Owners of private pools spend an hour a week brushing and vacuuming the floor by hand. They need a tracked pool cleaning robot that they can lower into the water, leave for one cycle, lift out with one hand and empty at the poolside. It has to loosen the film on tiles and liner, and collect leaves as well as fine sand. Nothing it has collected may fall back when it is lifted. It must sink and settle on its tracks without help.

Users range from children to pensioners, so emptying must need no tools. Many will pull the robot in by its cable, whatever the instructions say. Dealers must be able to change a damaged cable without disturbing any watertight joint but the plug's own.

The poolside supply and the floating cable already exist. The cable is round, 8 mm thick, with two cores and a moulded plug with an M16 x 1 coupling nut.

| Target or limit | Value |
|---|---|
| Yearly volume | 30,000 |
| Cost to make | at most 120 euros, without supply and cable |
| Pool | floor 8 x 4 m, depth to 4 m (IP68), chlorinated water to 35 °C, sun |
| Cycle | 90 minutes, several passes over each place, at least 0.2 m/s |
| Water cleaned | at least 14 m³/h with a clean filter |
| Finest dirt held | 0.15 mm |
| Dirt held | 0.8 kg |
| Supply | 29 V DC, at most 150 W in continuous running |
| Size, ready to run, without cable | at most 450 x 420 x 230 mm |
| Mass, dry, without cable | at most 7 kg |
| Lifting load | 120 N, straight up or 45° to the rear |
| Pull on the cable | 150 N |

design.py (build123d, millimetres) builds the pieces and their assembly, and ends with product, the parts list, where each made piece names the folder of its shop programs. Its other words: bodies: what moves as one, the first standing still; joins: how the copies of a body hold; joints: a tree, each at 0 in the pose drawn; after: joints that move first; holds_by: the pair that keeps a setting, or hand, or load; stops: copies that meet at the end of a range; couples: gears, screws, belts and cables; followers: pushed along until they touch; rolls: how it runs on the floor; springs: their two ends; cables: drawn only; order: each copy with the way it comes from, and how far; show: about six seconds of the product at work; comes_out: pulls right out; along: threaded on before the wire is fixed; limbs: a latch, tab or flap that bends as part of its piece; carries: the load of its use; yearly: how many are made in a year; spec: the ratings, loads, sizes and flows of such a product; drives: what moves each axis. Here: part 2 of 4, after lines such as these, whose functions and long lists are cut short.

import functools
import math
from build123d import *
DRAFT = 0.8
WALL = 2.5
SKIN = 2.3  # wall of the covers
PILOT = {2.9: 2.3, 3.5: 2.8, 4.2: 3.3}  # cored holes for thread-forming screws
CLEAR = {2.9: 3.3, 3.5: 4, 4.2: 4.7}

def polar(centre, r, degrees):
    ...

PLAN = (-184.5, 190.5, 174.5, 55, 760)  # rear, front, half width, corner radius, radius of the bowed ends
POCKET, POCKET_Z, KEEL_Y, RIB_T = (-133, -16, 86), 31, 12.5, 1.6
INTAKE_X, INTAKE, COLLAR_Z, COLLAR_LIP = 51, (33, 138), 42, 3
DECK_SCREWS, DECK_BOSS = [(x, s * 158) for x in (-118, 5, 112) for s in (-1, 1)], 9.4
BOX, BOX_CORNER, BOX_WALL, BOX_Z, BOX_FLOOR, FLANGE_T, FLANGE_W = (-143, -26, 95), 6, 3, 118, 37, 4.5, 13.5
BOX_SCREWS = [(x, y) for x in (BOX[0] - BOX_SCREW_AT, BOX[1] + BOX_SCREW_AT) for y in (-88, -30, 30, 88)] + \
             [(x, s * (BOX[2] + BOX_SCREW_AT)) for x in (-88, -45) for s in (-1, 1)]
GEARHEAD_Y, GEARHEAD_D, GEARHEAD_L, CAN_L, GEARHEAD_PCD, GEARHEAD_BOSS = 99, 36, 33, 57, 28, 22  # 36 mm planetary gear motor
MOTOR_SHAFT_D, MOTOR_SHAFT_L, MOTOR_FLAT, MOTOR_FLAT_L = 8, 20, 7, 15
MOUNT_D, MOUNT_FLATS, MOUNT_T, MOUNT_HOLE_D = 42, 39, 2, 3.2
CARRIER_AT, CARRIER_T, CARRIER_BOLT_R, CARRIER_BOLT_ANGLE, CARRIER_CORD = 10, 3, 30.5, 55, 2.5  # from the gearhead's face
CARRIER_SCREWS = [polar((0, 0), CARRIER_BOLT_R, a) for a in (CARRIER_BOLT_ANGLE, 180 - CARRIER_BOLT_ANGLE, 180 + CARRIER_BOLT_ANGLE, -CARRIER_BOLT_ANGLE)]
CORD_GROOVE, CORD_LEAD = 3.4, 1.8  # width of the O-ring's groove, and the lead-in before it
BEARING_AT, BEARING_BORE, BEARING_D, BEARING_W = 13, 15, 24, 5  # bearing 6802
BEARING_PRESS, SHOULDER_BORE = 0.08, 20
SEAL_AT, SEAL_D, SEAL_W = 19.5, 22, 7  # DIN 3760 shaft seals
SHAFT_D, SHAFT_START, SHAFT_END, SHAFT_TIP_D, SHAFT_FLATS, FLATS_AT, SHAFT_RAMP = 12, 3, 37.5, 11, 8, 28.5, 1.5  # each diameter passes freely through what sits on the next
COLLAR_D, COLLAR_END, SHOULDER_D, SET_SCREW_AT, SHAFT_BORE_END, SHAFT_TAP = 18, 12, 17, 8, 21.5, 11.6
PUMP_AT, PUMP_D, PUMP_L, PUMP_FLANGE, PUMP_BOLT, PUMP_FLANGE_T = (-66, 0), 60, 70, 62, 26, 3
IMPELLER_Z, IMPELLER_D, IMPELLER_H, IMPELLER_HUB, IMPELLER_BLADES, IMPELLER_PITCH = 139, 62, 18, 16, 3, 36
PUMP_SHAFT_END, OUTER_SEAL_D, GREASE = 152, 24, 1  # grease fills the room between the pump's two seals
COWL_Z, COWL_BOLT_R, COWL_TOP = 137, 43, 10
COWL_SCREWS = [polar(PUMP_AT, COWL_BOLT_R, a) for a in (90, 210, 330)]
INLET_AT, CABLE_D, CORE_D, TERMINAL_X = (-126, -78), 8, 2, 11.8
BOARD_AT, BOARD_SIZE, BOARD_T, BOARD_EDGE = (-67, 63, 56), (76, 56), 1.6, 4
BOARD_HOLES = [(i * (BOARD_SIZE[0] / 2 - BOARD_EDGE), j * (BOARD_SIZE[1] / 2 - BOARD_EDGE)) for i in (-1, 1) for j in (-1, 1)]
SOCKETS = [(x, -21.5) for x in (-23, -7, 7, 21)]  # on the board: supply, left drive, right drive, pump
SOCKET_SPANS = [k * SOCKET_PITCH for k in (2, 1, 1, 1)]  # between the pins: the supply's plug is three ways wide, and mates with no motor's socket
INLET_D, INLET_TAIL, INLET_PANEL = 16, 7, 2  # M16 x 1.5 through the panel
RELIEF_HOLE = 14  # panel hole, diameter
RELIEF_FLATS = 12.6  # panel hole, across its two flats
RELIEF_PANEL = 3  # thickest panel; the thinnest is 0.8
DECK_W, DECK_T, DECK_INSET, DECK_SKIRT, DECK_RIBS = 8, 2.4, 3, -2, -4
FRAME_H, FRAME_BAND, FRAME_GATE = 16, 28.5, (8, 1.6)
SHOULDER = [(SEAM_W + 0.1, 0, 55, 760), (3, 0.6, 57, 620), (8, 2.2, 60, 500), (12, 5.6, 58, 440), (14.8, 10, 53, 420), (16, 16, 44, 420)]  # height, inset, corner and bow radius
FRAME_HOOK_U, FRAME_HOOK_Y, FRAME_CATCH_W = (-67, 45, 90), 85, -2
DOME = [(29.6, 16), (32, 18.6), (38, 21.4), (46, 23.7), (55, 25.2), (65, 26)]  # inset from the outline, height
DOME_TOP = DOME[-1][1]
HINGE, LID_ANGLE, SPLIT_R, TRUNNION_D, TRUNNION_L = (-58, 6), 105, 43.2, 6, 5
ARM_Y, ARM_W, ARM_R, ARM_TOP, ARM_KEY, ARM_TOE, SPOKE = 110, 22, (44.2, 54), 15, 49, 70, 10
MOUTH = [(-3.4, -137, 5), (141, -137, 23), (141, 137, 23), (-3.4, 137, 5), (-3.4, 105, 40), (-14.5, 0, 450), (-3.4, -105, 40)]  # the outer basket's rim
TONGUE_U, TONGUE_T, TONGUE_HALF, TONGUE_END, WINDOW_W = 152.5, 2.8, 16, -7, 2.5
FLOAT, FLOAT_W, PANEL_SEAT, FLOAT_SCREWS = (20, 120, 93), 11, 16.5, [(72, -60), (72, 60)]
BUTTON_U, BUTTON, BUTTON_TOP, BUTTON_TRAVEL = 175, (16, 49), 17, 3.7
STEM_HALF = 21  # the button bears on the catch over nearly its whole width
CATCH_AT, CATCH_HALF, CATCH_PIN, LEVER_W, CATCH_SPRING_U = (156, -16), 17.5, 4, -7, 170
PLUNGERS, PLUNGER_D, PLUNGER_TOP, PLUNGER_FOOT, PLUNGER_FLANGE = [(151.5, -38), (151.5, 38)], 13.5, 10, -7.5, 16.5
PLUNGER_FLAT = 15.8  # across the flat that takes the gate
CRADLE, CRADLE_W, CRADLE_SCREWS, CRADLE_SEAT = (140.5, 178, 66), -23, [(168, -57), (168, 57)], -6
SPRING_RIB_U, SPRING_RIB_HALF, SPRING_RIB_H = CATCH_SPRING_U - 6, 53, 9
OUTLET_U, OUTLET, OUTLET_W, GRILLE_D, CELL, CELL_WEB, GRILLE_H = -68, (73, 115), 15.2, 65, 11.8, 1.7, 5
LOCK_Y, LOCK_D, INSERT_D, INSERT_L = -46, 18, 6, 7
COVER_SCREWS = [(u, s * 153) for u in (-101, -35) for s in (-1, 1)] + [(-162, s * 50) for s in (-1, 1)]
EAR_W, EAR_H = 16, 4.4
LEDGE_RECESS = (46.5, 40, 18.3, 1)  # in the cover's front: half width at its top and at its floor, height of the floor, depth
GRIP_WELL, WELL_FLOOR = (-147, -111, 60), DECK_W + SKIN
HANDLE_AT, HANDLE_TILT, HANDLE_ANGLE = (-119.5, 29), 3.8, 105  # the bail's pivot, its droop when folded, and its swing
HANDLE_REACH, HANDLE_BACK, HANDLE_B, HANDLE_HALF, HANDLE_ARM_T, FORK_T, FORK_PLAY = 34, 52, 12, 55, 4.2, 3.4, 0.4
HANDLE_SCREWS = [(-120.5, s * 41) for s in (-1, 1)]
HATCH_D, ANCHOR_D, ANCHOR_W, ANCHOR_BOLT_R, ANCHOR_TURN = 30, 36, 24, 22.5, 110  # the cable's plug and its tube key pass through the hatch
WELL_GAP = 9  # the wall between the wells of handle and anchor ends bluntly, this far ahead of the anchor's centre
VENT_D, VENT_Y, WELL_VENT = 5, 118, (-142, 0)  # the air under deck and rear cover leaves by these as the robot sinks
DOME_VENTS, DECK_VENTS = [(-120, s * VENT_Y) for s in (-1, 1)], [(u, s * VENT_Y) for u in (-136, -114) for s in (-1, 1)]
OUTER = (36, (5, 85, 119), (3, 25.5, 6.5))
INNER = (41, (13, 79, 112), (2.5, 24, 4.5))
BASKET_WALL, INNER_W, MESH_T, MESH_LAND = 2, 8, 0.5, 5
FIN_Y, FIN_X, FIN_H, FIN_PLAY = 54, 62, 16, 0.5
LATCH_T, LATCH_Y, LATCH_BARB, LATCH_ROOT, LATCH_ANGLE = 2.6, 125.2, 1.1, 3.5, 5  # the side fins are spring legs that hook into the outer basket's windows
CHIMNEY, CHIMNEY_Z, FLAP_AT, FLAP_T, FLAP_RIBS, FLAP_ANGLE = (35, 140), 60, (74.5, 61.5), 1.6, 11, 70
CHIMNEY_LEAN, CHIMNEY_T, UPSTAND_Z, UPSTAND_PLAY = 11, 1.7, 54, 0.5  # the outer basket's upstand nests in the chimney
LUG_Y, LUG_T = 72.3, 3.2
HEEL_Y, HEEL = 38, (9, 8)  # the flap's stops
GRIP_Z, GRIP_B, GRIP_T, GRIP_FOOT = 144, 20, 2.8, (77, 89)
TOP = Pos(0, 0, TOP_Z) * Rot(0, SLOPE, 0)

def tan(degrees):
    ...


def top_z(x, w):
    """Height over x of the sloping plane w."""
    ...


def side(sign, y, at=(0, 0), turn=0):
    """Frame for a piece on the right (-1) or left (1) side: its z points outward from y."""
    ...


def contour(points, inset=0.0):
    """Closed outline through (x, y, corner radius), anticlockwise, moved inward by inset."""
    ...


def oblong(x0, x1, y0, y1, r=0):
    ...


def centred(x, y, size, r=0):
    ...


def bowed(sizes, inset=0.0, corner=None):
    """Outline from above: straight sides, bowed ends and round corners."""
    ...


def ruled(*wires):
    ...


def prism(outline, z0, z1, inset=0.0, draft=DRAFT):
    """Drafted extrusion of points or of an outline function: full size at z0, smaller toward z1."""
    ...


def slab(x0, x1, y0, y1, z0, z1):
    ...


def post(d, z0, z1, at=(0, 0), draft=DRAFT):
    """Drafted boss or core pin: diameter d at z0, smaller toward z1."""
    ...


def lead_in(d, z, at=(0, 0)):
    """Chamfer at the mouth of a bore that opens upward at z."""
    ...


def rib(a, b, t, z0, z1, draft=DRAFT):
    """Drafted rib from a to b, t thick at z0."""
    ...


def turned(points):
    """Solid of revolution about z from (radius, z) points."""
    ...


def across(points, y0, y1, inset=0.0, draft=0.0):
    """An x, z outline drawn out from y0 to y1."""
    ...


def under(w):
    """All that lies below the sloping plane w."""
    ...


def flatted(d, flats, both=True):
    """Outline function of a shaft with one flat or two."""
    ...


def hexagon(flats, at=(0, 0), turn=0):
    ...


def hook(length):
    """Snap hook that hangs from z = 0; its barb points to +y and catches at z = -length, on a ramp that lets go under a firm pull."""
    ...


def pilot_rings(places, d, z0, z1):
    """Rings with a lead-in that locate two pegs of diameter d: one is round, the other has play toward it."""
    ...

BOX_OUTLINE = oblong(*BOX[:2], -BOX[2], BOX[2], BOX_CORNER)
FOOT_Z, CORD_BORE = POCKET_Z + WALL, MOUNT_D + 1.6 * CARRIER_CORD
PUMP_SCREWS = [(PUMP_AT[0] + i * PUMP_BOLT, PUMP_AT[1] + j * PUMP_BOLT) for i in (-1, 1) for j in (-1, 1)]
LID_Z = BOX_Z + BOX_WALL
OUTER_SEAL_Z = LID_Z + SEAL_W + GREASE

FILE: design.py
def make_motor_box_lid():
    rear, front, end, seals_top = BOX[0] - 2, BOX[1] + 2, BOX[2] + 3, OUTER_SEAL_Z + SEAL_W + 0.5
    ribs = [((rear, y), (front, y)) for y in (-end, -56, 56, end)] + [((x, -end - 1), (x, end + 1)) for x in (rear, front)] + [((-118, -56), (-118, 56))]  # the outer ones lie over the O-ring
    ribs += [((x, s * 56), (x, s * end)) for x in (-100, -62) for s in (-1, 1)]
    with BuildPart() as lid:
        add(prism(BOX_OUTLINE, BOX_Z, LID_Z, -FLANGE_W, 0))
        add(prism(BOX_OUTLINE, BOX_Z, BOX_Z - 3, 0.25, 3) - prism(BOX_OUTLINE, BOX_Z - 3, BOX_Z, 2.4, 3))  # spigot
        add([rib(a, b, 2.2, LID_Z - 1, LID_Z + 7) for a, b in ribs])
        add([post(OUTER_SEAL_D + 6, LID_Z - 1, seals_top, PUMP_AT)] + [post(8.2, LID_Z - 1, LID_Z + 10.5, at) for at in PUMP_SCREWS] + [post(8.2, LID_Z - 1, COWL_Z, at) for at in COWL_SCREWS])
        add([rib(polar(PUMP_AT, GRILLE_D / 2 + 1, a), polar(PUMP_AT, GRILLE_D / 2 + 4.5, a), 2.2, LID_Z - 1, COWL_Z - 0.3)
             for a in (k * 22.5 for k in range(16) if k % 4 != 2)])  # vanes that guard the impeller's inlet
        add([piece for d, z0, z1 in ((SEAL_D, LID_Z, OUTER_SEAL_Z), (OUTER_SEAL_D, OUTER_SEAL_Z, seals_top)) for piece in (post(d, z1, z0, PUMP_AT, 0), post(d + 0.7, z1, z1 - 0.8, PUMP_AT, 30))], mode=Mode.SUBTRACT)
        add([post(16.1, BOX_Z, LID_Z, PUMP_AT, 0), post(INLET_D + 0.2, BOX_Z, LID_Z, INLET_AT, 0)]
            + [post(PILOT[3.5] + 0.15, BOX_Z, BOX_Z + 11, at, 0.55) for at in PUMP_SCREWS] + [post(PILOT[3.5] + 0.15, COWL_Z, LID_Z + 1, at, 0.55) for at in COWL_SCREWS]
            + [post(27, BOX_Z, LID_Z - INLET_PANEL, INLET_AT, 3)] + [post(CLEAR[3.5], BOX_Z, LID_Z, at, 0) for at in BOX_SCREWS], mode=Mode.SUBTRACT)
    return lid.part


def make_motor_plate():
    with BuildPart() as plate:
        with BuildSketch():
            Circle(MOUNT_D / 2)
            Rectangle(MOUNT_FLATS, MOUNT_D, mode=Mode.INTERSECT)
            Circle(GEARHEAD_BOSS / 2 + 0.05, mode=Mode.SUBTRACT)
            with PolarLocations(GEARHEAD_PCD / 2, 4, 45):
                Circle(MOUNT_HOLE_D / 2, mode=Mode.SUBTRACT)
        extrude(amount=MOUNT_T)
    return plate.part


def make_seal_carrier():
    top, end = CARRIER_AT + CARRIER_T, SEAL_AT + SEAL_W + 0.5
    with BuildPart() as carrier:
        with BuildSketch(Plane.XY.offset(CARRIER_AT)):
            Circle(MOUNT_D / 2 + 4.3)
            for x, y in CARRIER_SCREWS:
                SlotCenterPoint((0.85 * x, 0.85 * y), (x, y), 9)
            with Locations(*CARRIER_SCREWS):
                Circle(CLEAR[3.5] / 2, mode=Mode.SUBTRACT)
        extrude(amount=CARRIER_T)
        add([post(MOUNT_D + 0.05, CARRIER_AT, MOUNT_T, draft=0.55), post(CORD_BORE - 0.3, CARRIER_AT, CARRIER_AT - CORD_LEAD), post(BEARING_D + 5.4, top, end)])
        with PolarLocations(0, 6):
            add(rib((BEARING_D / 2 + 1.5, 0), (MOUNT_D / 2 + 2, 0), 2, top - 1, top + 5))
        add([post(MOUNT_D - 5.4, MOUNT_T, CARRIER_AT), post(BEARING_D + 0.4, CARRIER_AT, BEARING_AT, draft=3), post(BEARING_D - BEARING_PRESS, BEARING_AT, BEARING_AT + BEARING_W, draft=0),
             post(SHOULDER_BORE, BEARING_AT, SEAL_AT, draft=0), post(SEAL_D, end, SEAL_AT, draft=0), lead_in(SEAL_D, end)], mode=Mode.SUBTRACT)
    return carrier.part


SEAT_STEP = BEARING_AT + BEARING_W + 0.8
SHAFT_PROFILE = [(SHAFT_TIP_D / 2 - 0.5, SHAFT_END), (SHAFT_TIP_D / 2, SHAFT_END - 0.5), (SHAFT_TIP_D / 2, FLATS_AT), (SHAFT_D / 2, FLATS_AT - SHAFT_RAMP), (SHAFT_D / 2, SEAT_STEP),
                 (BEARING_BORE / 2 - 0.3, SEAT_STEP), (BEARING_BORE / 2, SEAT_STEP - 0.8), (BEARING_BORE / 2, BEARING_AT), (SHOULDER_D / 2, BEARING_AT), (COLLAR_D / 2, COLLAR_END)]


def make_output_shaft():
    bore = MOTOR_SHAFT_D / 2
    with BuildPart() as shaft:
        with BuildSketch(Plane.XZ):
            Polygon((bore + 0.01, SHAFT_START + 0.3), (bore + 0.31, SHAFT_START), (COLLAR_D / 2 - 0.4, SHAFT_START), (COLLAR_D / 2, SHAFT_START + 0.4), *SHAFT_PROFILE[::-1],
                    (2, SHAFT_END), (2, SHAFT_END - SHAFT_TAP), (0, SHAFT_END - SHAFT_TAP), (0, SHAFT_BORE_END), (bore + 0.01, SHAFT_BORE_END), align=None)
        revolve(axis=Axis.Z)
        add([slab(s * SHAFT_FLATS / 2, s * SHAFT_D, -SHAFT_D, SHAFT_D, FLATS_AT, SHAFT_END) for s in (-1, 1)], mode=Mode.SUBTRACT)
        with BuildSketch(Plane.YZ):
            with Locations((0, SET_SCREW_AT)):
                Circle(2)  # M4 for the set screw
        extrude(amount=COLLAR_D, mode=Mode.SUBTRACT)
    return shaft.part


BLADE_SWEEP, BLADE_THICK, BLADE_TIP, BLADE_EDGE, BLADE_CAMBER = 84, 3, 1.6, 1, 1  # thickness at hub and tip, and at the leading and trailing edges


def blade(section, sweep=BLADE_SWEEP):
    """A cambered helical sheet of the impeller's pitch. section gives its (radius, z) corners for a fullness that falls from 1 at mid-chord to 0 at the blade's edges."""
    turns = [sweep * (k / 6 - 0.5) for k in range(7)]
    fullness = lambda a: 1 - (2 * a / BLADE_SWEEP) ** 2
    return Solid.make_loft([Pos(0, 0, IMPELLER_H / 2 - IMPELLER_PITCH * a / 360 - BLADE_CAMBER * fullness(a)) * Rot(0, 0, a)
                            * Wire.make_polygon([(r, 0, z) for r, z in section(fullness(a))]) for a in turns])


def blade_section(fullness):
    root, tip = ((BLADE_EDGE + fullness * (t - BLADE_EDGE)) / 2 for t in (BLADE_THICK, BLADE_TIP))
    return [(IMPELLER_HUB / 2 - 2, -root), (IMPELLER_D / 2, -tip), (IMPELLER_D / 2, tip), (IMPELLER_HUB / 2 - 2, root)]


def over_blades(r0, r1):
    return [Rot(0, 0, k * 360 / IMPELLER_BLADES) * blade(lambda fullness: [(r0, 0), (r1, 0), (r1, 30), (r0, 30)], BLADE_SWEEP + 16) for k in range(IMPELLER_BLADES)]


def make_impeller():
    socket = PUMP_SHAFT_END - IMPELLER_Z
    with BuildPart() as impeller:
        add(post(IMPELLER_HUB - 2, IMPELLER_H - 2, 0, draft=0.6))
        add([post(IMPELLER_HUB - 1.5, 0, IMPELLER_H - 2, draft=0.6) & room for room in over_blades(IMPELLER_HUB / 2 - 2.5, IMPELLER_HUB)])  # above the blades the hub tapers upward
        with PolarLocations(0, IMPELLER_BLADES):
            add(blade(blade_section))
        add([prism(flatted(MOTOR_SHAFT_D, MOTOR_FLAT, False), 0, socket, -0.16, 0.55), post(4.4, socket, IMPELLER_H, draft=0)], mode=Mode.SUBTRACT)
    return impeller.part


def make_pump_cowl():
    r, h = GRILLE_D / 2, 45
    with BuildPart() as cowl:
        with Locations(PUMP_AT):
            add(turned([(r + 1.5, COWL_Z), (r + 4, COWL_Z), (r + 4, COWL_Z + WALL), (r + 2.6, COWL_Z + WALL), (r + 1.8, COWL_Z + h), (r - 0.5, COWL_Z + h), (r, COWL_Z + 3)]))
        with BuildSketch(Plane.XY.offset(COWL_Z)):
            for at in COWL_SCREWS:
                SlotCenterPoint(tuple(p + (q - p) * 0.95 for p, q in zip(PUMP_AT, at)), at, 10)
            with Locations(*COWL_SCREWS):
                Circle(CLEAR[3.5] / 2, mode=Mode.SUBTRACT)
            with Locations(PUMP_AT):
                Circle(r + 2, mode=Mode.SUBTRACT)
        extrude(amount=WALL)
        add(under(COWL_TOP), mode=Mode.INTERSECT)
    return cowl.part


def make_control_board():
    with BuildPart() as board:
        with BuildSketch():
            Rectangle(*BOARD_SIZE)
            with Locations(*BOARD_HOLES):
                Circle(1.6, mode=Mode.SUBTRACT)
            for at, span in zip(SOCKETS, SOCKET_SPANS):
                with Locations(at), GridLocations(span, 0, 2, 1):
                    Circle(0.85, mode=Mode.SUBTRACT)
        extrude(amount=BOARD_T)
    return board.part


# The sloping top: x, y and z of these pieces are u, y and w

def plan(inset):
    return bowed(PLAN, inset)


def shoulder_row(row, more=0.0):
    _, inset, corner, bow = row
    return bowed((*PLAN[:3], corner + inset, bow + inset), inset + more)


def frame_hooks():
    """Places of the frame's hooks on its inner edge, their barbs pointing inward."""
    half, bow = PLAN[2] - FRAME_BAND + 0.1, PLAN[4] - FRAME_BAND + 0.1
    angle = math.degrees(math.asin(FRAME_HOOK_Y / bow))
    places = [Location((u, s * half), 90 + 90 * s) for u in FRAME_HOOK_U for s in (-1, 1)]
    for centre, way in ((PLAN[1] - PLAN[4], 0), (PLAN[0] + PLAN[4], 180)):
        places += [Location(polar((centre, 0), bow, way + s * angle), way + s * angle + 90) for s in (-1, 1)]
    return places


def cover_ears():
    """Places of the rear cover's ears, x pointing outward."""
    return [Location((u, y), math.copysign(90, y) if abs(y) > 100 else 180) for u, y in COVER_SCREWS]


def ear_ways():
    return [place * prism(oblong(-14, 0, -EAR_W / 2 - 0.9, EAR_W / 2 + 0.9), DECK_W, DECK_W + EAR_H + 0.3, draft=4) for place in cover_ears()]


def deck_screw(x, y):
    """An upright screw of the deck, where its head bears."""
    return Pos(x, y, top_z(x, DECK_W + 0.6))


BUTTON_OUTLINE = centred(BUTTON_U, 0, BUTTON, BUTTON[0] / 2)
DECK_LOW, ARM_SLOT = DECK_W - DECK_T, HINGE[0] - 21
SADDLES = [s * y for s in (-1, 1) for y in (ARM_Y - 0.5 - TRUNNION_L / 2, ARM_Y + ARM_W + 0.5 + TRUNNION_L / 2)]  # bearings of the lid's arms


ANCHOR_AT = tuple((TOP.inverse() * Pos(*INLET_AT, top_z(INLET_AT[0], WELL_FLOOR))).position)[:2]
ANCHOR_SCREWS = [polar(ANCHOR_AT, ANCHOR_BOLT_R, ANCHOR_TURN + a) for a in (0, 180)]
DECK_PILOTS = [tuple((TOP.inverse() * Pos(x, y, top_z(x, DECK_LOW))).position)[:2] for x, y in DECK_SCREWS[2:4]]


def saddle_slots():
    (u, w), r, half = HINGE, TRUNNION_D / 2 + 0.15, TRUNNION_L / 2 + 0.5
    return [across([(u - r, w - r, r - 0.1), (u + r, w - r, r - 0.1), (u + r + 0.2, DECK_W + 1), (u - r - 0.2, DECK_W + 1)], y - half, y + half) for y in SADDLES]


@functools.cache
def make_deck():
    screws, beam = COVER_SCREWS + HANDLE_SCREWS + ANCHOR_SCREWS, HANDLE_SCREWS[0][0]
    with BuildPart() as deck:
        edge = functools.partial(shoulder_row, SHOULDER[2])
        add(prism(edge, DECK_SKIRT, DECK_W, DECK_INSET))
        add(prism(edge, DECK_SKIRT, DECK_LOW, DECK_INSET + 2), mode=Mode.SUBTRACT)
        add([prism(oblong(4, 112, *sorted((s * 134, s * 141))), DECK_LOW + 1, DECK_LOW - DECK_T) for s in (-1, 1)])  # ledges for the basket's rim
        add(prism(MOUTH, DECK_LOW + 1, DECK_LOW - DECK_T, -3) & prism(oblong(-30, -3, -ARM_Y + 8, ARM_Y - 8), DECK_LOW + 1, DECK_LOW - DECK_T))  # closes the gap behind the rim
        add([post(8.2, DECK_LOW + 1, DECK_RIBS, at) for at in screws] + [post(8.2, DECK_LOW + 1, CRADLE_SEAT, at) for at in CRADLE_SCREWS])
        add([post(HATCH_D + 4.2, DECK_LOW + 1, DECK_RIBS, ANCHOR_AT), *pilot_rings(DECK_PILOTS, DECK_BOSS - 0.3, DECK_LOW, DECK_LOW - 2)])
        add([place * rib((-7, 1.3), (7, 1.3), 2, DECK_LOW, FRAME_CATCH_W) for place in frame_hooks()])
        add([across(oblong(HINGE[0] - 5.6, HINGE[0] + 5.6, HINGE[1] - 5.6, DECK_W, 0)[2:] + [(HINGE[0] - 5.3, HINGE[1] - 5.5, 5), (HINGE[0] + 5.3, HINGE[1] - 5.5, 5)], y - TRUNNION_L / 2, y + TRUNNION_L / 2)
             & prism(centred(HINGE[0], y, (14, TRUNNION_L)), DECK_W, -1) for y in SADDLES])
        add([rib((CATCH_AT[0] - 5.5, s * (CATCH_HALF + 1.9)), (CATCH_AT[0] + 5.5, s * (CATCH_HALF + 1.9)), 2.8, DECK_LOW + 1, CATCH_AT[1] - 3) for s in (-1, 1)])
        inner, outer = ARM_Y - 6, ARM_Y + ARM_W + 6  # ribs round the slots of the arms
        ribs = [((u, -inner), (u, inner)) for u in (-22, COVER_SCREWS[-1][0])] + [((beam, -151), (beam, 151)), ANCHOR_SCREWS]  # those at the rear carry handle and cable
        ribs += [ends for s in (-1, 1) for ends in (((-167, s * inner), (-12, s * inner)), ((beam, s * outer), (-12, s * outer)), ((ARM_SLOT - 2, s * inner), (ARM_SLOT - 2, s * outer)))]
        ribs += [((beam, y), (COVER_SCREWS[-1][0], y)) for _, y in HANDLE_SCREWS]
        add([rib(a, b, RIB_T + 0.3, DECK_LOW + 1, DECK_RIBS) for a, b in ribs])
        add([TOP.inverse() * deck_screw(x, y) * post(9.5, -1.6, 0, draft=8) for x, y in DECK_SCREWS])  # level seats for the upright screws
        holes = [prism(MOUTH, DECK_W, DECK_LOW, -0.6, 0), prism(oblong(OUTLET_U - 40, -26, -63, 63, 20), DECK_W, DECK_LOW, draft=0), post(HATCH_D, DECK_W, DECK_RIBS, ANCHOR_AT, -DRAFT),
                 prism(BUTTON_OUTLINE, DECK_W, DECK_SKIRT, -0.3, -DRAFT),
                 slab(TONGUE_U - 1.4, TONGUE_U + TONGUE_T + 2, -TONGUE_HALF - 0.6, TONGUE_HALF + 0.6, DECK_W, DECK_LOW)]
        holes += [prism(oblong(ARM_SLOT, HINGE[0] + ARM_R[1] + 1.2, *sorted((s * (ARM_Y - 0.5), s * (ARM_Y + ARM_W + 0.5)))), DECK_W, DECK_LOW, draft=0) for s in (-1, 1)]
        holes += saddle_slots() + [post(VENT_D, DECK_W, DECK_LOW, at) for at in (*DECK_VENTS, WELL_VENT)]
        pin = CATCH_PIN / 2 + 0.15
        holes += [across([(CATCH_AT[0] - pin - 0.15, CATCH_AT[1] - 4), (CATCH_AT[0] + pin + 0.15, CATCH_AT[1] - 4), (CATCH_AT[0] + pin, CATCH_AT[1] + pin, pin - 0.1), (CATCH_AT[0] - pin, CATCH_AT[1] + pin, pin - 0.1)], -25, 25)]
        holes += [post(PLUNGER_D + 0.5, DECK_W, DECK_LOW, at, 0) for at in PLUNGERS] + [place * slab(-5.5, 5.5, -3, 0.3, DECK_W, DECK_LOW) for place in frame_hooks()]
        holes += [post(PILOT[3.5] + 0.15, DECK_W, DECK_RIBS, at, 0.55) for at in screws] + [post(PILOT[3.5] + 0.15, CRADLE_SEAT, DECK_W, at, 0.55) for at in CRADLE_SCREWS]
        holes += [post(5.2, DECK_W + 2, DECK_LOW, tuple((TOP.inverse() * deck_screw(x, y) * Pos(0, 0, -1.5)).position)[:2]) for x, y in DECK_SCREWS]
        add(holes, mode=Mode.SUBTRACT)
    return deck.part


def shoulder(wall=0.0):
    """The frame's rounded outside, which falls away at the corners, or with wall the room under it."""
    lean = [math.radians(a) for a in (0, 14, 32, 52, 72, 90)]
    return Solid.make_loft([Pos(0, 0, row[0] - wall * math.sin(a)) * shoulder_row(row, wall * math.cos(a)) for row, a in zip(SHOULDER, lean)])


@functools.cache
def make_top_frame():
    with BuildPart() as frame:
        add(shoulder())
        add(shoulder(SKIN) - prism(plan, FRAME_H, DECK_W, FRAME_BAND - SKIN), mode=Mode.SUBTRACT)
        add(prism(plan, FRAME_H, DECK_W, FRAME_BAND - 0.15), mode=Mode.SUBTRACT)
        fillet(frame.faces().filter_by(Plane.XY).sort_by(Axis.Z)[-1].inner_wires()[0].edges(), 1)
        add([prism(BUTTON_OUTLINE, FRAME_H - 2.4, FRAME_H + 0.4, -2.6, 20), prism(BUTTON_OUTLINE, FRAME_H - 2.4, FRAME_H - 4.5, -2.6, 3) & slab(BUTTON_U + 2, 200, -40, 40, 0, 20)])  # bezel of the button
        add([prism(centred(0, s * (PLAN[2] - 0.5), (FRAME_GATE[0] + 1, 1)), SHOULDER[0][0], SHOULDER[0][0] + FRAME_GATE[1]) for s in (-1, 1)])  # lands of the gates
        add([prism(BUTTON_OUTLINE, FRAME_H + 1, DECK_W, -0.45), *ear_ways()], mode=Mode.SUBTRACT)
        with Locations(*[place * Pos(0, 0, DECK_W) for place in frame_hooks()]):
            add(hook(DECK_W - FRAME_CATCH_W + 0.05))
    return frame.part


@functools.cache
def dome(wall=0.0):
    """The skin that lid and rear cover are cut from, or with wall the room under it."""
    rows = [Pos(0, 0, w - wall) * bowed(PLAN, inset + wall * (1 - k / len(DOME)) ** 2, PLAN[3] - DOME[0][0] - wall) for k, (inset, w) in enumerate(DOME)]
    return Solid.make_loft(rows).fuse(ruled(Pos(0, 0, DECK_W - 1) * bowed(PLAN, DOME[0][0] + wall - 0.2), rows[0])).solid()


def behind(r):
    """What lies behind the joint of lid and rear cover, an arc of radius r about the hinge."""
    arc = [polar(HINGE, r, a) for a in (0, 25, 50)]
    edge = Wire([Edge.make_three_point_arc(*arc), *Wire.make_polygon([arc[2], (-200, arc[2][1]), (-200, 0), (arc[0][0], 0), arc[0]], close=False).edges()])
    return across(lambda inset: edge, -200, 200)


LID_LOW, LID_INSIDE = DECK_W + 0.4, DOME_TOP - SKIN


@functools.cache
def make_lid():
    rear, front, half = FLOAT
    seal = oblong(-40, MOUTH[1][0] - 2.5, 2.5 - MOUTH[2][1], MOUTH[2][1] - 2.5, 20)
    back = HINGE[0] + SPLIT_R + 0.6
    ribs = [prism(seal, DOME_TOP, w, -0.3 - out) - prism(seal, w, DOME_TOP, 1.5 - out) for out, w in ((0, LID_LOW), (3.4, LID_LOW + 4))]  # the inner rib holds the baskets down
    ribs += [rib((back + 1.2, -150), (back + 1.2, 150), 2, DOME_TOP, ARM_TOP + 3)]
    for s in (-1, 1):
        gusset = [(s * (half + 0.6), FLOAT_W), (s * 132, DOME_TOP - 5), (s * 132, DOME_TOP), (s * (half + 0.6), DOME_TOP)][::s]
        ribs += [rib((u, s * half), (u, s * 134), RIB_T + 0.3, DOME_TOP, FLOAT_W - 1) & Plane.YZ.offset(u - 2) * prism(gusset, 0, 4, draft=0) for u in (rear + 2, (rear + front) / 2, front - 2)]
        ribs += [rib((MOUTH[1][0] - 3, s * y), (165, s * y), RIB_T + 0.3, DOME_TOP, w) for y, w in ((PLUNGERS[1][1], PLUNGER_TOP), (118, PLUNGER_TOP))]
        ribs += [rib((back + 1.2, s * (ARM_Y + y)), (rear + 2, s * (ARM_Y + y)), 2.2, DOME_TOP, ARM_TOP) for y in (1.2, ARM_W / 2, ARM_W - 1.2)]  # welding pad of the arm
        fence = [(back + 1.2, s * (ARM_Y - 2.6)), (-1.6, s * (ARM_Y - 2.6)), (-1.6, s * 134)]  # keeps dirt out of the arm's slot
        ribs += [rib(a, b, RIB_T + 0.3, DOME_TOP, LID_LOW) for a, b in zip(fence, fence[1:])]
    ribs += [post(6.4, DOME_TOP, PANEL_SEAT, at) for at in FLOAT_SCREWS] + [rib((MOUTH[1][0] - 3, 0), (165, 0), RIB_T + 0.3, DOME_TOP, PLUNGER_TOP)]
    tongue = oblong(TONGUE_U, TONGUE_U + TONGUE_T, -TONGUE_HALF, TONGUE_HALF)
    ribs += [prism(tongue, DOME_TOP, TONGUE_END, -0.25, 0.55)]
    with BuildPart() as room:
        add(dome(SKIN))
        add(ribs, mode=Mode.SUBTRACT)
    with BuildPart() as lid:
        add(dome())
        add(room.part, mode=Mode.SUBTRACT)
        add([behind(SPLIT_R + 0.4), slab(-200, 200, -200, 200, 0, LID_LOW)], mode=Mode.SUBTRACT)
        add(ribs[-1] & slab(-200, 200, -200, 200, TONGUE_END, LID_LOW))
        add([slab(TONGUE_U - 2, TONGUE_U + 5, -10, 10, -WINDOW_W, WINDOW_W)] + [post(PILOT[2.9] + 0.1, PANEL_SEAT, LID_INSIDE + 0.8, at, 0.55) for at in FLOAT_SCREWS]
            + [prism(oblong(back - 3, HINGE[0] + ARM_TOE + 1, *sorted((s * (ARM_Y - 0.3), s * (ARM_Y + ARM_W + 0.3)))), DECK_W, ARM_TOP) for s in (-1, 1)], mode=Mode.SUBTRACT)
        add([prism(centred(HINGE[0] + ARM_KEY, s * (ARM_Y + ARM_W / 2), (2.15, ARM_W + 0.6)), ARM_TOP, ARM_TOP + 1.7) for s in (-1, 1)], mode=Mode.SUBTRACT)
    return lid.part


FLOAT_OUTLINE = oblong(*FLOAT[:2], -FLOAT[2], FLOAT[2], 4)


def make_lid_panel():
    with BuildPart() as panel:
        add(prism(FLOAT_OUTLINE, LID_INSIDE, FLOAT_W, draft=2))
        fillet(panel.faces().sort_by(Axis.Z)[0].edges(), 2)
        add(prism(FLOAT_OUTLINE, LID_INSIDE, FLOAT_W + 2, 2, 2), mode=Mode.SUBTRACT)
        add([post(13.5, FLOAT_W + 1, PANEL_SEAT, at, 15) for at in FLOAT_SCREWS])
        add([post(10, FLOAT_W, PANEL_SEAT - 2, at, 15) for at in FLOAT_SCREWS] + [post(CLEAR[2.9], FLOAT_W, FLOAT_W + 6, at, 0) for at in FLOAT_SCREWS], mode=Mode.SUBTRACT)
    return panel.part


FLOAT_BLOCK, FLOAT_T, FLOAT_HOLE_D = centred(0, 0, (FLOAT[1] - FLOAT[0] - 6, 2 * FLOAT[2] - 6), 4), 10, 15
FLOAT_HOLES = [(u - (FLOAT[0] + FLOAT[1]) / 2, y) for u, y in FLOAT_SCREWS]

def make_lid_float():
    with BuildPart() as block:  # closed-cell foam that keeps the robot upright in the water
        with BuildSketch():
            add(Face(contour(FLOAT_BLOCK)))
            with Locations(*FLOAT_HOLES):
                Circle(FLOAT_HOLE_D / 2, mode=Mode.SUBTRACT)
        extrude(amount=FLOAT_T)
    return block.part


LATTICE_ANGLE = -48  # the middle of the arm's ribbed face
ARM_POCKETS = [[(46.4, -1), (52, -7), (52, 7.5), (46.4, 8.4)], [(46.4, -LID_ANGLE), (52, -LID_ANGLE), (52, -83), (46.4, -88)]]  # radius and angle of their corners


def arm_outline(inset):
    """The arm from the side, about its pivot: an arc down from the lid, and a spoke back to the pivot."""
    r0, r1, half, top = ARM_R[0] + inset, ARM_R[1] - inset, SPOKE / 2 - inset, ARM_TOP - HINGE[1] - inset
    arc = lambda r, a, b: Edge.make_three_point_arc(*(polar((0, 0), r, k) for k in (a, (a + b) / 2, b)))
    angle = lambda h, r: math.degrees(math.asin(h / r))
    edges = [arc(r1, -LID_ANGLE - angle(half, r1), angle(top, r1)), arc(r0, angle(top, r0), angle(half, r0) - LID_ANGLE), arc(half, 90 - LID_ANGLE, 270 - LID_ANGLE)]
    return Wire([e for a, b in zip(edges, edges[1:] + edges[:1]) for e in (a, Edge.make_line(a @ 1, b @ 0))])


def lattice_pockets():
    """Pockets between the crossed ribs on the arm's outer face."""
    half, shapes = ARM_W / 2 - 1.8, []
    for a, b in ((-28, -14), (-14, 0), (0, 14)):
        m = (a + b) / 2
        shapes += [[(a, -half), (b, -half), (m, 0)], [(b, half), (a, half), (m, 0)], [(a, half), (a, -half), (m, 0)], [(b, -half), (b, half), (m, 0)]]
    shapes += [oblong(14, 32, -half, 0), oblong(14, 32, 0, half)]
    face = Rot(0, 0, LATTICE_ANGLE) * Pos(0, 0, ARM_W / 2) * Plane.YZ.location
    return [face * prism(shape, ARM_R[1] + 1, 28, 0.6, 0.55) - post(2 * ARM_R[0] + 4.6, -1, ARM_W + 1, draft=0.55) for shape in shapes]


def make_hinge_arm():
    top, sole = ARM_TOP - HINGE[1], LID_LOW + 0.2 - HINGE[1]
    with BuildPart() as arm:
        add(prism(arm_outline, 0, ARM_W, draft=0.55))
        add(prism([(ARM_R[1] - 3, sole), (ARM_R[1] + 5, sole), (ARM_TOE, top - WALL), (ARM_TOE, top), (ARM_R[1] - 3, top)], 0, ARM_W, draft=0.55))  # foot that lengthens the weld
        add(prism(centred(ARM_KEY, ARM_TOP - HINGE[1], (2, 3)), 0, ARM_W, draft=0.55))  # tongue that sets it in the lid for welding
        add([post(TRUNNION_D, 0, -TRUNNION_L), post(TRUNNION_D, ARM_W, ARM_W + TRUNNION_L)])
        spoke = Rot(0, 0, -LID_ANGLE)
        for z0, z1 in ((0, ARM_W / 2 - 1.2), (ARM_W, ARM_W / 2 + 1.2)):  # pockets in the spoke and in both ends of the arc
            add(spoke * prism(oblong(5.5, ARM_R[1] - 3, -2.8, 2.8, 1.5), z0, z1), mode=Mode.SUBTRACT)
            add([prism([polar((0, 0), r, a) for r, a in corners], z0, z1) for corners in ARM_POCKETS] + [prism(oblong(ARM_R[1] - 1, ARM_R[1] + 4, sole + 2.2, top - 2.2, 0.8), z0, z1 + math.copysign(3, z0 - z1))], mode=Mode.SUBTRACT)
        add([post(3.4, z0, z1) for z0, z1 in ((-TRUNNION_L, ARM_W / 2 - 1.2), (ARM_W + TRUNNION_L, ARM_W / 2 + 1.2))], mode=Mode.SUBTRACT)
        add(lattice_pockets(), mode=Mode.SUBTRACT)
    return arm.part


OUTLET_OUTLINE = centred(OUTLET_U, 0, OUTLET, 10)
OUTLET_SEAT = OUTLET_W - 2.2
ARM_MIDDLE = HANDLE_HALF - HANDLE_ARM_T / 2
FORK_HALF, HANDLE_EYE = HANDLE_ARM_T / 2 + FORK_PLAY + FORK_T, HANDLE_B / 2 - HANDLE_BACK * tan(DRAFT)
HANDLE = Pos(HANDLE_AT[0], 0, HANDLE_AT[1]) * Rot(0, -90 - HANDLE_TILT, 0)
ANCHOR = Pos(*ANCHOR_AT, WELL_FLOOR) * Rot(0, 0, ANCHOR_TURN)
ANCHOR_FOOT = centred(0, 0, (2 * ANCHOR_BOLT_R + 10, 10), 5)


def wells(wall):
    """Dish, outlet seat and the wells of handle and cable anchor as seen from above, or with wall their backs."""
    dish = ruled(Pos(0, 0, OUTLET_W - wall) * contour(centred(OUTLET_U, 0, (OUTLET[0] + 3, 160), 24), -wall), Pos(0, 0, DOME_TOP + 1) * contour(centred(OUTLET_U, 0, (OUTLET[0] + 8, 200), 38), -wall))
    floor, depth = WELL_FLOOR - 1.5 * wall, DOME_TOP + 1 - WELL_FLOOR
    return [dish, prism(OUTLET_OUTLINE, OUTLET_W + 1, OUTLET_SEAT - wall, -0.55 - wall, 2), prism(oblong(*GRIP_WELL[:2], -GRIP_WELL[2], GRIP_WELL[2], 2), DOME_TOP + 1, floor, -wall, 1),
            post(ANCHOR_D + 1.6 + 2 * wall, DOME_TOP + 1, floor, ANCHOR_AT, 1), ANCHOR * prism(ANCHOR_FOOT, depth, floor - WELL_FLOOR, -0.9 - wall, 1)]


def handle_forks():
    """Cheeks that carry the bail, the ribs on which its heels stop, and those on which it lies when folded."""
    (u, w), low, past = HANDLE_AT, WELL_FLOOR - 1, math.radians(HANDLE_ANGLE - 90 - HANDLE_TILT)
    cheek = [(u - 9, low), (GRIP_WELL[1] + 1, low), (GRIP_WELL[1] + 1, DOME_TOP - 0.5), (u + 4.6, w + 5.5, 5), (u - 5.2, w + 5.5, 5)]
    stop = w - HANDLE_EYE * (math.sin(past) + math.cos(past))
    rest = w - HANDLE_EYE - (u - GRIP_WELL[0]) * tan(HANDLE_TILT + DRAFT) - 0.05
    forks = []
    for y in (-ARM_MIDDLE, ARM_MIDDLE):
        forks += [across(cheek, y - 8, y + 8) & rib((u - 12, y + k), (u + 12, y + k), FORK_T + 0.2, low, w + 6, 0.55) for k in (FORK_T / 2 - FORK_HALF, FORK_HALF - FORK_T / 2)]
        forks += [rib((u + 4.1, y - 4), (u + 4.1, y + 4), 2.3, low, stop, 0.55), rib((GRIP_WELL[0] - 0.1, y), (GRIP_WELL[0] + 4, y), 2.2, low, rest, 0.55)]
    return forks


def handle_pin_way(sign, d, length=2 * FORK_HALF + 1):
    return side(sign, ARM_MIDDLE - FORK_HALF - 0.5, HANDLE_AT) * post(d, 0, length, draft=0)


def spoke_ways():
    """Notches in the cover's front wall, whose tops stop the spokes of the open lid."""
    front, top = HINGE[0] + SPLIT_R, HINGE[1] + SPOKE / 2
    return [prism(oblong(front - 6, front + 2, *sorted((s * (ARM_Y - 1), s * (ARM_Y + ARM_W + 1)))), DECK_W, top, draft=5) & behind(SPLIT_R - 0.4) for s in (-1, 1)]


@functools.cache
def make_rear_cover():
    lock, u, (wide, narrow, sill, deep) = (OUTLET_U, LOCK_Y), HINGE[0], LEDGE_RECESS
    fingers = [rib((u - 5, y), (u + 5, y), 2.2, DOME_TOP, HINGE[1] + TRUNNION_D / 2 + 0.2) for s in (-1, 1) for y in (s * (ARM_Y - 3), s * (ARM_Y + ARM_W + 3))]  # close the pivots
    with BuildPart() as room:
        add(dome(SKIN) & behind(SPLIT_R - 0.4 - SKIN))
        add(wells(SKIN) + fingers, mode=Mode.SUBTRACT)
    with BuildPart() as cover:
        add(dome() & behind(SPLIT_R - 0.4))
        add([room.part, slab(-200, 200, -200, 200, 0, DECK_W)], mode=Mode.SUBTRACT)
        add(post(12, OUTLET_SEAT - 1, OUTLET_SEAT - INSERT_L - 1.5, lock))
        ear = prism(oblong(-10, 6, -EAR_W / 2, EAR_W / 2, 1), DECK_W, DECK_W + EAR_H) - [post(7.8, DECK_W + EAR_H, DECK_W + SKIN), post(CLEAR[3.5], DECK_W, DECK_W + SKIN, draft=0)]
        add([place * ear for place in cover_ears()])
        for well in wells(0):
            add(well, mode=Mode.SUBTRACT)
        add(handle_forks())
        holes = [post(GRILLE_D + 3.6, OUTLET_W, DECK_W, (OUTLET_U, 0)), post(INSERT_D, OUTLET_SEAT, OUTLET_SEAT - INSERT_L, lock, 0), post(5.4, OUTLET_SEAT, 0, lock, 0),
                 post(HATCH_D, WELL_FLOOR, DECK_W, ANCHOR_AT, 0), *spoke_ways(), *(handle_pin_way(s, 2.95) for s in (-1, 1))]
        holes += [post(CLEAR[3.5], WELL_FLOOR, DECK_W, at, 0) for at in HANDLE_SCREWS + ANCHOR_SCREWS]
        holes += [post(VENT_D, DOME_TOP, OUTLET_W, at, 0) for at in DOME_VENTS] + [post(VENT_D, WELL_FLOOR, DECK_W, WELL_VENT)]
        holes += [prism(centred(ANCHOR_AT[0], -GRIP_WELL[2] - SKIN / 2, (2 * WELL_GAP, 2 * SKIN)), DOME_TOP + 1, WELL_FLOOR)]
        holes += [Plane.YZ.offset(u + 20) * prism([(-narrow, sill), (narrow, sill), (wide, DOME_TOP + 0.5), (-wide, DOME_TOP + 0.5)], 0, 30, draft=0) - behind(SPLIT_R - 0.4 - deep)]
        holes += [post(5, DOME_TOP, OUTLET_W - 1.2, (OUTLET_U + k, 0.4 - OUTLET[1] / 2), 3) for k in (0, 22)]  # notches to pry the outlet cover out
        add(holes, mode=Mode.SUBTRACT)
    return cover.part


def make_outlet_cover():
    low, r = OUTLET_W - GRILLE_H, GRILLE_D / 2
    cells = [(OUTLET_U + CELL * (i + j % 2 / 2), CELL * j * math.sqrt(3) / 2) for i in range(-3, 4) for j in range(-3, 4)]
    bore = post(GRILLE_D, OUTLET_W, low, (OUTLET_U, 0), 1.5)
    with BuildPart() as cover:
        add([prism(OUTLET_OUTLINE, OUTLET_SEAT, OUTLET_W, draft=2), post(GRILLE_D + 3, OUTLET_SEAT, low, (OUTLET_U, 0))])
        add([prism(hexagon(CELL - CELL_WEB + 0.2, at, 30), OUTLET_W, low, draft=1.5) & bore for at in cells if math.dist(at, (OUTLET_U, 0)) < r + 3.2], mode=Mode.SUBTRACT)
        add(post(LOCK_D + 4, OUTLET_W, OUTLET_W + 1.2, (OUTLET_U, LOCK_Y), 15))
        add([post(LOCK_D + 1, OUTLET_W + 1.2, OUTLET_W, (OUTLET_U, LOCK_Y), 5), post(5.4, OUTLET_W, OUTLET_SEAT, (OUTLET_U, LOCK_Y), 0)], mode=Mode.SUBTRACT)
    return cover.part


def make_handle():
    """A bail: z runs from its pivot to its bar, whose closed, round side lies on the fingers."""
    back, half = HANDLE_BACK, HANDLE_B / 2
    taper = lambda z: half - (back - z) * tan(DRAFT)
    bar = [(-taper(HANDLE_REACH), HANDLE_REACH, half - 0.4), (taper(HANDLE_REACH), HANDLE_REACH, half - 0.4), (half, back), (-half, back)]
    arm = [(-taper(-HANDLE_EYE), -HANDLE_EYE, HANDLE_EYE - 0.2), (taper(-HANDLE_EYE), -HANDLE_EYE), (half, back), (-half, back)]  # its square heel is the stop
    hollow = [(-half + WALL + 0.15, HANDLE_REACH + WALL, 3), (half - WALL - 0.15, HANDLE_REACH + WALL, 3), (half - WALL, back), (WALL - half, back)]
    pitch = 2 * (HANDLE_HALF - 3) / 6
    with BuildPart() as handle:
        add(across(bar, -ARM_MIDDLE, ARM_MIDDLE))
        add([across(arm, y - 4, y + 4) & rib((-10, y), (10, y), HANDLE_ARM_T + 0.9, back, -HANDLE_B, 0.55) for y in (-ARM_MIDDLE, ARM_MIDDLE)])
        add([across(hollow, -HANDLE_HALF, HANDLE_HALF) & rib((-10, y), (10, y), pitch - RIB_T, back, HANDLE_REACH) for y in ((k - 2.5) * pitch for k in range(6))], mode=Mode.SUBTRACT)
        add([side(s, ARM_MIDDLE) * post(3.3, -HANDLE_ARM_T, HANDLE_ARM_T, draft=0) for s in (-1, 1)], mode=Mode.SUBTRACT)
    return handle.part


def make_cable_anchor():
    top = ANCHOR_W - WELL_FLOOR
    with BuildPart() as anchor:  # shuts the hatch, and leads the pull of the cable into the deck
        add([prism(ANCHOR_FOOT, 0, WALL, draft=0), post(ANCHOR_D, 0, top, draft=1)])
        add([post(ANCHOR_D - 2 * WALL, 0, top - RELIEF_PANEL, draft=1), prism(flatted(RELIEF_HOLE, RELIEF_FLATS), top - RELIEF_PANEL, top, draft=0)]
            + [post(CLEAR[3.5], 0, WALL, (s * ANCHOR_BOLT_R, 0), 0) for s in (-1, 1)], mode=Mode.SUBTRACT)
    return anchor.part


def make_release_button():
    stop = FRAME_H - SKIN
    with BuildPart() as button:
        add([prism(BUTTON_OUTLINE, stop - 2, BUTTON_TOP, draft=1), prism(BUTTON_OUTLINE, stop - 2, 2, draft=1)])
        fillet(button.faces().sort_by(Axis.Z)[-1].edges(), 1.2)
        add(slab(BUTTON_U - 5, BUTTON_U - 1.5, -BUTTON[1] / 2 - 2.5, BUTTON[1] / 2 + 2.5, stop - 2, stop - 0.15))  # tabs under the frame
        add(prism(BUTTON_OUTLINE, 2, BUTTON_TOP - 2, 1.8), mode=Mode.SUBTRACT)
        add([rib((BUTTON_U, 0.5 - STEM_HALF), (BUTTON_U, STEM_HALF - 0.5), 2, BUTTON_TOP - 1, LEVER_W, 0.55), rib((BUTTON_U - 6.5, 0), (BUTTON_U + 6.5, 0), 1.6, BUTTON_TOP - 1, 2, 0.55)])
    return button.part


def make_catch():
    (u, w), face, low = CATCH_AT, TONGUE_U + TONGUE_T + 0.4, LEVER_W - 2.8
    crank = [(u - 2.2, w - 2.2), (u + 2.2, w - 2.2), (u + 4.5, low), (BUTTON_U + 3, low), (BUTTON_U + 3, LEVER_W), (face + 3.2, LEVER_W), (face + 2.6, 3.4), (face + 1.2, 3.4), (face, 1.6), (face, low - 1), (u - 2.2, w + 2)]
    nose = [(face - 2.2, 0.2 - WINDOW_W), (face + 1, 0.2 - WINDOW_W), (face + 1, 1.6), (face, 1.6), (face - 2.2, 0.7 - WINDOW_W)]
    pad = oblong(CATCH_SPRING_U - 3, BUTTON_U + 3, low, LEVER_W)
    with BuildPart() as catch:
        for s in (-1, 1):
            add([across(crank, 0, s * CATCH_HALF, draft=0.55), across(nose, 0, s * 9, draft=0.55), across(pad, 0, s * STEM_HALF, draft=0.55), side(s, CATCH_HALF, CATCH_AT) * post(CATCH_PIN, 0, 3.6)])
        add(post(3.8, low + 1, low - 2.5, (CATCH_SPRING_U, 0), 8))  # pip for the spring
    return catch.part


def make_lid_plunger():
    with BuildPart() as plunger:
        add(post(PLUNGER_D + 0.1, PLUNGER_FOOT, PLUNGER_TOP, draft=0.55))
        fillet(plunger.faces().sort_by(Axis.Z)[-1].edges(), 3.5)
        add(prism(flatted(PLUNGER_FLANGE, PLUNGER_FLAT, False), PLUNGER_FOOT, PLUNGER_FOOT + 2, draft=0))
        add(post(9.2, PLUNGER_FOOT, PLUNGER_TOP - WALL), mode=Mode.SUBTRACT)
    return plunger.part


def make_latch_cradle():
    base = CRADLE_W - 2
    with BuildPart() as cradle:
        add(prism(oblong(*CRADLE[:2], -CRADLE[2], CRADLE[2], 6), base, CRADLE_W, draft=0))
        add([post(PLUNGER_FLANGE + 4.6, CRADLE_W, DECK_LOW, at) for at in PLUNGERS] + [post(13, CRADLE_W, CRADLE_SEAT, at) for at in CRADLE_SCREWS])
        add([post(PLUNGER_FLANGE + 0.7, DECK_LOW, CRADLE_W, at, 0.55) for at in PLUNGERS] + [post(8.8, base, CRADLE_SEAT - 2, at) for at in CRADLE_SCREWS]
            + [post(CLEAR[3.5], CRADLE_SEAT - 2, CRADLE_SEAT, at, 0) for at in CRADLE_SCREWS], mode=Mode.SUBTRACT)
        add([post(4, CRADLE_W, CRADLE_W + 16, at) for at in PLUNGERS] + [post(3.8, CRADLE_W, CRADLE_W + 4, (CATCH_SPRING_U, 0))])  # spring guides
        add([rib((CATCH_AT[0] - 1.9, y), (CATCH_AT[0] + 1.9, y), 3, CRADLE_W, CATCH_AT[1] - CATCH_PIN / 2 - 0.15) for y in (-CATCH_HALF - 1.9, CATCH_HALF + 1.9)])  # close the pivots
        add([rib((176, -52), (176, 52), RIB_T, CRADLE_W, CRADLE_W + 5), rib((144, -30), (144, 30), RIB_T, CRADLE_W, CRADLE_W + 5)])
        add(rib((SPRING_RIB_U, -SPRING_RIB_HALF), (SPRING_RIB_U, SPRING_RIB_HALF), RIB_T, CRADLE_W, CRADLE_W + SPRING_RIB_H))  # carries the catch spring's load to the screws
    return cradle.part


# Baskets

def basket_at(basket, z):
    """Rear, front and half width of a basket's outside at height z."""
    floor, (rear, front, half), lean = basket
    return rear - (z - floor) * tan(lean[0]), front + (z - floor) * tan(lean[1]), half + (z - floor) * tan(lean[2])


def basket_body(basket, wall, corner):
    rows = []
    for z, r in ((basket[0] + wall, 8), (175, corner)):
        rear, front, half = basket_at(basket, z)
        rows.append(Pos(0, 0, z) * contour(oblong(rear + wall, front - 1.1 * wall, wall - half, half - wall, r - wall)))
    return ruled(*rows)


def mesh_span(basket, wall):
    """Lowest and highest z of the mesh on one wall."""
    return basket[0] + 7, {"rear": (142, 140), "front": (128, 126), "side": (135, 120)}[wall][basket is INNER]


def mesh_corners(basket, wall, z, margin=0.0):
    """The two ends of a wall's mesh at height z; on the side walls, of the left one."""
    rear, front, half = basket_at(basket, z)
    keep = 8.5 + 0.11 * (z - basket[0]) * (1 if basket is OUTER else 0.5) + margin
    if wall == "side":
        return Vector(rear + keep, half, z), Vector(front - keep, half, z)
    return Vector({"rear": rear, "front": front}[wall], keep - half, z), Vector({"rear": rear, "front": front}[wall], half - keep, z)


def windows(basket, wall, sign=1, reach=6):
    """Cutters of one wall's windows, two rows parted by bars, and of the recess that shields the mesh's edge."""
    low, high = mesh_span(basket, wall)
    middle, bars, cutters = (low + high) / 2, [] if wall == "side" else [-FIN_Y, 0, FIN_Y], []
    way = {"rear": Vector(-1, 0, 0), "front": Vector(1, 0, 0), "side": Vector(0, 1, 0)}[wall]
    for z0, z1 in ((low + MESH_LAND, middle - 2.5), (middle + 2.5, high - MESH_LAND)):
        rows = []
        for z in (z0, z1):
            a, b = mesh_corners(basket, wall, z, MESH_LAND)
            rows.append([a, *(Vector(a.X, y + k, z) for y in bars for k in (-3, 3)), b])
        for k in range(0, len(rows[0]), 2):
            face = Face(Wire.make_polygon([p - way * 3 for p in (rows[0][k], rows[0][k + 1], rows[1][k + 1], rows[1][k])]))
            cutters.append(Solid.extrude(face, way * (3 + reach)))
    (a, b), (c, d) = (mesh_corners(basket, wall, z, -0.4) for z in (low - 0.4, high + 0.4))
    cutters.append(Solid.extrude(Face(Wire.make_polygon([p - outward(basket, wall) * MESH_T for p in (a, b, d, c)])), way * reach))
    return [c.mirror(Plane.XZ) for c in cutters] if sign < 0 else cutters


def all_windows(basket):
    return windows(basket, "rear") + windows(basket, "front") + windows(basket, "side") + windows(basket, "side", -1)


def mesh_plane(basket, wall):
    (a, b), (c, _) = (mesh_corners(basket, wall, z) for z in mesh_span(basket, wall))
    return Plane((a + b) / 2, x_dir=b - a, z_dir=(b - a).cross(c - a))


def outward(basket, wall):
    return mesh_plane(basket, wall).z_dir * (1 if wall == "front" else -1)


def mesh_place(basket, wall, sign=1):
    """Where a mesh panel lies: in the recess on the outside of its wall."""
    plane = mesh_plane(basket, wall)
    if sign < 0:
        flip = lambda v: Vector(v.X, -v.Y, v.Z)
        plane = Plane(flip(plane.origin), x_dir=plane.x_dir, z_dir=-flip(plane.z_dir))
    return plane.location * Pos(0, 0, -MESH_T if wall == "front" or sign < 0 else 0)


def mesh_outline(basket, wall):
    (a, b), (c, d) = (mesh_corners(basket, wall, z) for z in mesh_span(basket, wall))
    return [tuple(mesh_plane(basket, wall).to_local_coords(p))[:2] for p in (a, b, d, c)]


def mesh(basket, wall):
    with BuildPart() as panel:
        with BuildSketch():
            Polygon(*mesh_outline(basket, wall), align=None)
        extrude(amount=MESH_T)
    return panel.part


def make_fine_mesh_front():
    return mesh(OUTER, "front")


def make_fine_mesh_rear():
    return mesh(OUTER, "rear")


def make_fine_mesh_side():
    return mesh(OUTER, "side")


def make_coarse_mesh_front():
    return mesh(INNER, "front")


def make_coarse_mesh_rear():
    return mesh(INNER, "rear")


def make_coarse_mesh_side():
    return mesh(INNER, "side")


CHIMNEY_OUTLINE = centred(INTAKE_X, 0, CHIMNEY, 3)


def funnel(inset, z0, z1):
    """The chimney's bore between two heights, moved inward by inset; it widens downward."""
    return prism(CHIMNEY_OUTLINE, z0, z1, inset - (CHIMNEY_Z - z0) * tan(CHIMNEY_LEAN), CHIMNEY_LEAN)


@functools.cache
def make_outer_basket():
    with BuildPart() as basket:
        add(basket_body(OUTER, 0, 23) & under(DECK_W - 1))
        add(TOP * prism(MOUTH, DECK_LOW, DECK_W, draft=0))
        add([basket_body(OUTER, BASKET_WALL, 23), *all_windows(OUTER)], mode=Mode.SUBTRACT)
        add(funnel(UPSTAND_PLAY, OUTER[0] + 1, UPSTAND_Z))  # higher than the windows' sills, so that the water leaves through the mesh and the silt stays
        add([funnel(UPSTAND_PLAY + CHIMNEY_T, OUTER[0], UPSTAND_Z), post(10, OUTER[0] + BASKET_WALL, OUTER[0] + BASKET_WALL - 0.6, INNER_GATE, 45)], mode=Mode.SUBTRACT)  # and room for the inner basket's gate mark
    return basket.part


INNER_FLOOR, INNER_GATE = INNER[0] + BASKET_WALL, (21, 0)
GRIP_FEET = [oblong(INTAKE_X - GRIP_B / 2, INTAKE_X + GRIP_B / 2, *sorted((s * GRIP_FOOT[0], s * GRIP_FOOT[1]))) for s in (-1, 1)]


def flap_pin_way(sign):
    """The seat of a flap pin, and its way in through the side wall."""
    return side(sign, LUG_Y - 1, FLAP_AT) * post(2.95, 0, LUG_T + 2, draft=0).fuse(post(3.6, LUG_T + 2, 120, draft=0))


LATCH_SILL, LATCH_TOP = mesh_span(OUTER, "side")[1] - MESH_LAND, top_z(FIN_X, INNER_W) - LATCH_ROOT


def fins():
    """Fins that centre the inner basket in the outer one; their feet are ramps."""
    shapes = []
    for k, way in ((0, -1), (1, 1)):
        top = top_z(basket_at(INNER, 150)[k], INNER_W)
        root, edge = (lambda z: basket_at(INNER, z)[k] - way), (lambda z: basket_at(OUTER, z)[k] - way * (1.1 * BASKET_WALL + FIN_PLAY))
        knee = top - (3 if way < 0 else FIN_H / 2)
        profile = [(root(top - FIN_H), top - FIN_H), (edge(knee), knee), (edge(top + 2), top + 2), (root(top + 2), top + 2)][::way]
        shapes += [across(profile, y - 2, y + 2) & rib((-10, y), (150, y), 2.2, 160, 120, 0.55) for y in (-FIN_Y, FIN_Y)]
    return shapes


def latch(sign):
    """A side fin: a spring leg whose barb lies under the top of the outer basket's window, and lets go under a firm pull."""
    wall, top = lambda z: basket_at(OUTER, z)[2] - BASKET_WALL, LATCH_TOP + LATCH_ROOT + 1
    face, root, sill = wall(LATCH_SILL), basket_at(INNER, LATCH_TOP)[2] - 1, LATCH_SILL - 0.15
    barb = [(face + LATCH_BARB, sill - LATCH_BARB * tan(30) - 0.6), (face + LATCH_BARB, sill - LATCH_BARB * tan(30)), (face - FIN_PLAY, sill + FIN_PLAY * tan(30))]
    profile = [(root, LATCH_TOP), (LATCH_Y - 0.3, LATCH_TOP, 1), (LATCH_Y, sill - 8), (LATCH_Y + 0.6, sill - 8), *barb, (LATCH_Y + 2.5, LATCH_TOP - 1), (wall(LATCH_TOP + 1) - FIN_PLAY, LATCH_TOP + 1),
               (wall(top) - FIN_PLAY, top), (root, top)]
    leg = Plane.YZ.offset(FIN_X - 2) * prism([(sign * y, *rest) for y, *rest in profile][::sign], 0, 4, draft=0)
    return leg & rib((FIN_X, sign * 110), (FIN_X, sign * 140), LATCH_T + 0.3, top, sill - 9, 0.55)


@functools.cache
def make_inner_basket():
    rear, front, half = INNER[1]
    foot, (hx, hz) = OUTER[0] + BASKET_WALL, FLAP_AT
    pads = [(x, y) for x in (rear + 9, front - 7) for y in (8 - half, half - 8)]
    with BuildPart() as basket:
        add([basket_body(INNER, 0, 14), *fins()])
        add(all_windows(INNER), mode=Mode.SUBTRACT)
        add([latch(-1), latch(1)])
        add(under(INNER_W), mode=Mode.INTERSECT)
        add(basket_body(INNER, BASKET_WALL, 14), mode=Mode.SUBTRACT)
        add([funnel(-CHIMNEY_T, INNER_FLOOR - 1, CHIMNEY_Z), prism(CHIMNEY_OUTLINE, INNER[0] + 1, foot, -6.1, 2)])
        add([across([(hx - 7, INNER_FLOOR - 1), (hx + 4.5, INNER_FLOOR - 1), (hx + 4, hz + 4, 3.8), (hx - 4, hz + 4, 3.8)], s * (LUG_Y - 1), s * (LUG_Y + LUG_T + 1))
             & rib((hx - 10, s * (LUG_Y + LUG_T / 2)), (hx + 10, s * (LUG_Y + LUG_T / 2)), LUG_T + 0.4, INNER_FLOOR - 1, hz + 5, 0.55) for s in (-1, 1)])
        add([prism(outline, INNER_FLOOR - 1, INNER_FLOOR + 2, -2.6) - prism(outline, INNER_FLOOR + 2, INNER_FLOOR, -0.2) for outline in GRIP_FEET])  # sockets of the grip
        add([prism(centred(INTAKE_X, s * (GRIP_FOOT[1] + 1.5), (7, 4)), INNER_FLOOR + 2, INNER_FLOOR, draft=3) for s in (-1, 1)], mode=Mode.SUBTRACT)  # room for its gate mark
        add(post(9, INNER[0] + 1, foot, INNER_GATE, 20))
        add(post(5, INNER_FLOOR, foot + BASKET_WALL, INNER_GATE, 20), mode=Mode.SUBTRACT)  # dimple that takes the gate
        add([post(10, INNER_FLOOR - 1, INNER_FLOOR + 0.8, at, 20) for at in pads])
        add([rib(a, b, 2.2, INNER_FLOOR - 1, INNER_FLOOR + 0.5, 20) for a, b in [*zip(pads[:2], pads[2:]), *((at, (at[0], math.copysign(GRIP_FOOT[0], at[1]))) for at in pads)]])
        heel = polar(FLAP_AT, hz - CHIMNEY_Z, -90 - FLAP_ANGLE)  # the underside of the open flap's heels
        top, low = polar(heel, 4, -FLAP_ANGLE), polar(heel, 20, -FLAP_ANGLE)
        stop = across([(hx - 4.5, low[1]), low, top, (hx - 4.5, top[1])], -50, 50) & basket_body(INNER, 1, 14)
        add([stop & rib((hx - 10, s * HEEL_Y), (hx + 10, s * HEEL_Y), 2.4, INNER_FLOOR - 1, hz, 0.55) for s in (-1, 1)])
        add([funnel(0, foot, CHIMNEY_Z)] + [flap_pin_way(s) for s in (-1, 1)], mode=Mode.SUBTRACT)
    return basket.part


def grip_arch(inset):
    arch = [(-GRIP_FOOT[0] - 4, INNER_FLOOR - 20), (GRIP_FOOT[0] + 4, INNER_FLOOR - 20), (GRIP_FOOT[0] - 3, GRIP_Z, 18), (3 - GRIP_FOOT[0], GRIP_Z, 18)]
    return Plane.YZ.offset(INTAKE_X - GRIP_B) * prism(arch, 0, 2 * GRIP_B, inset, 0)
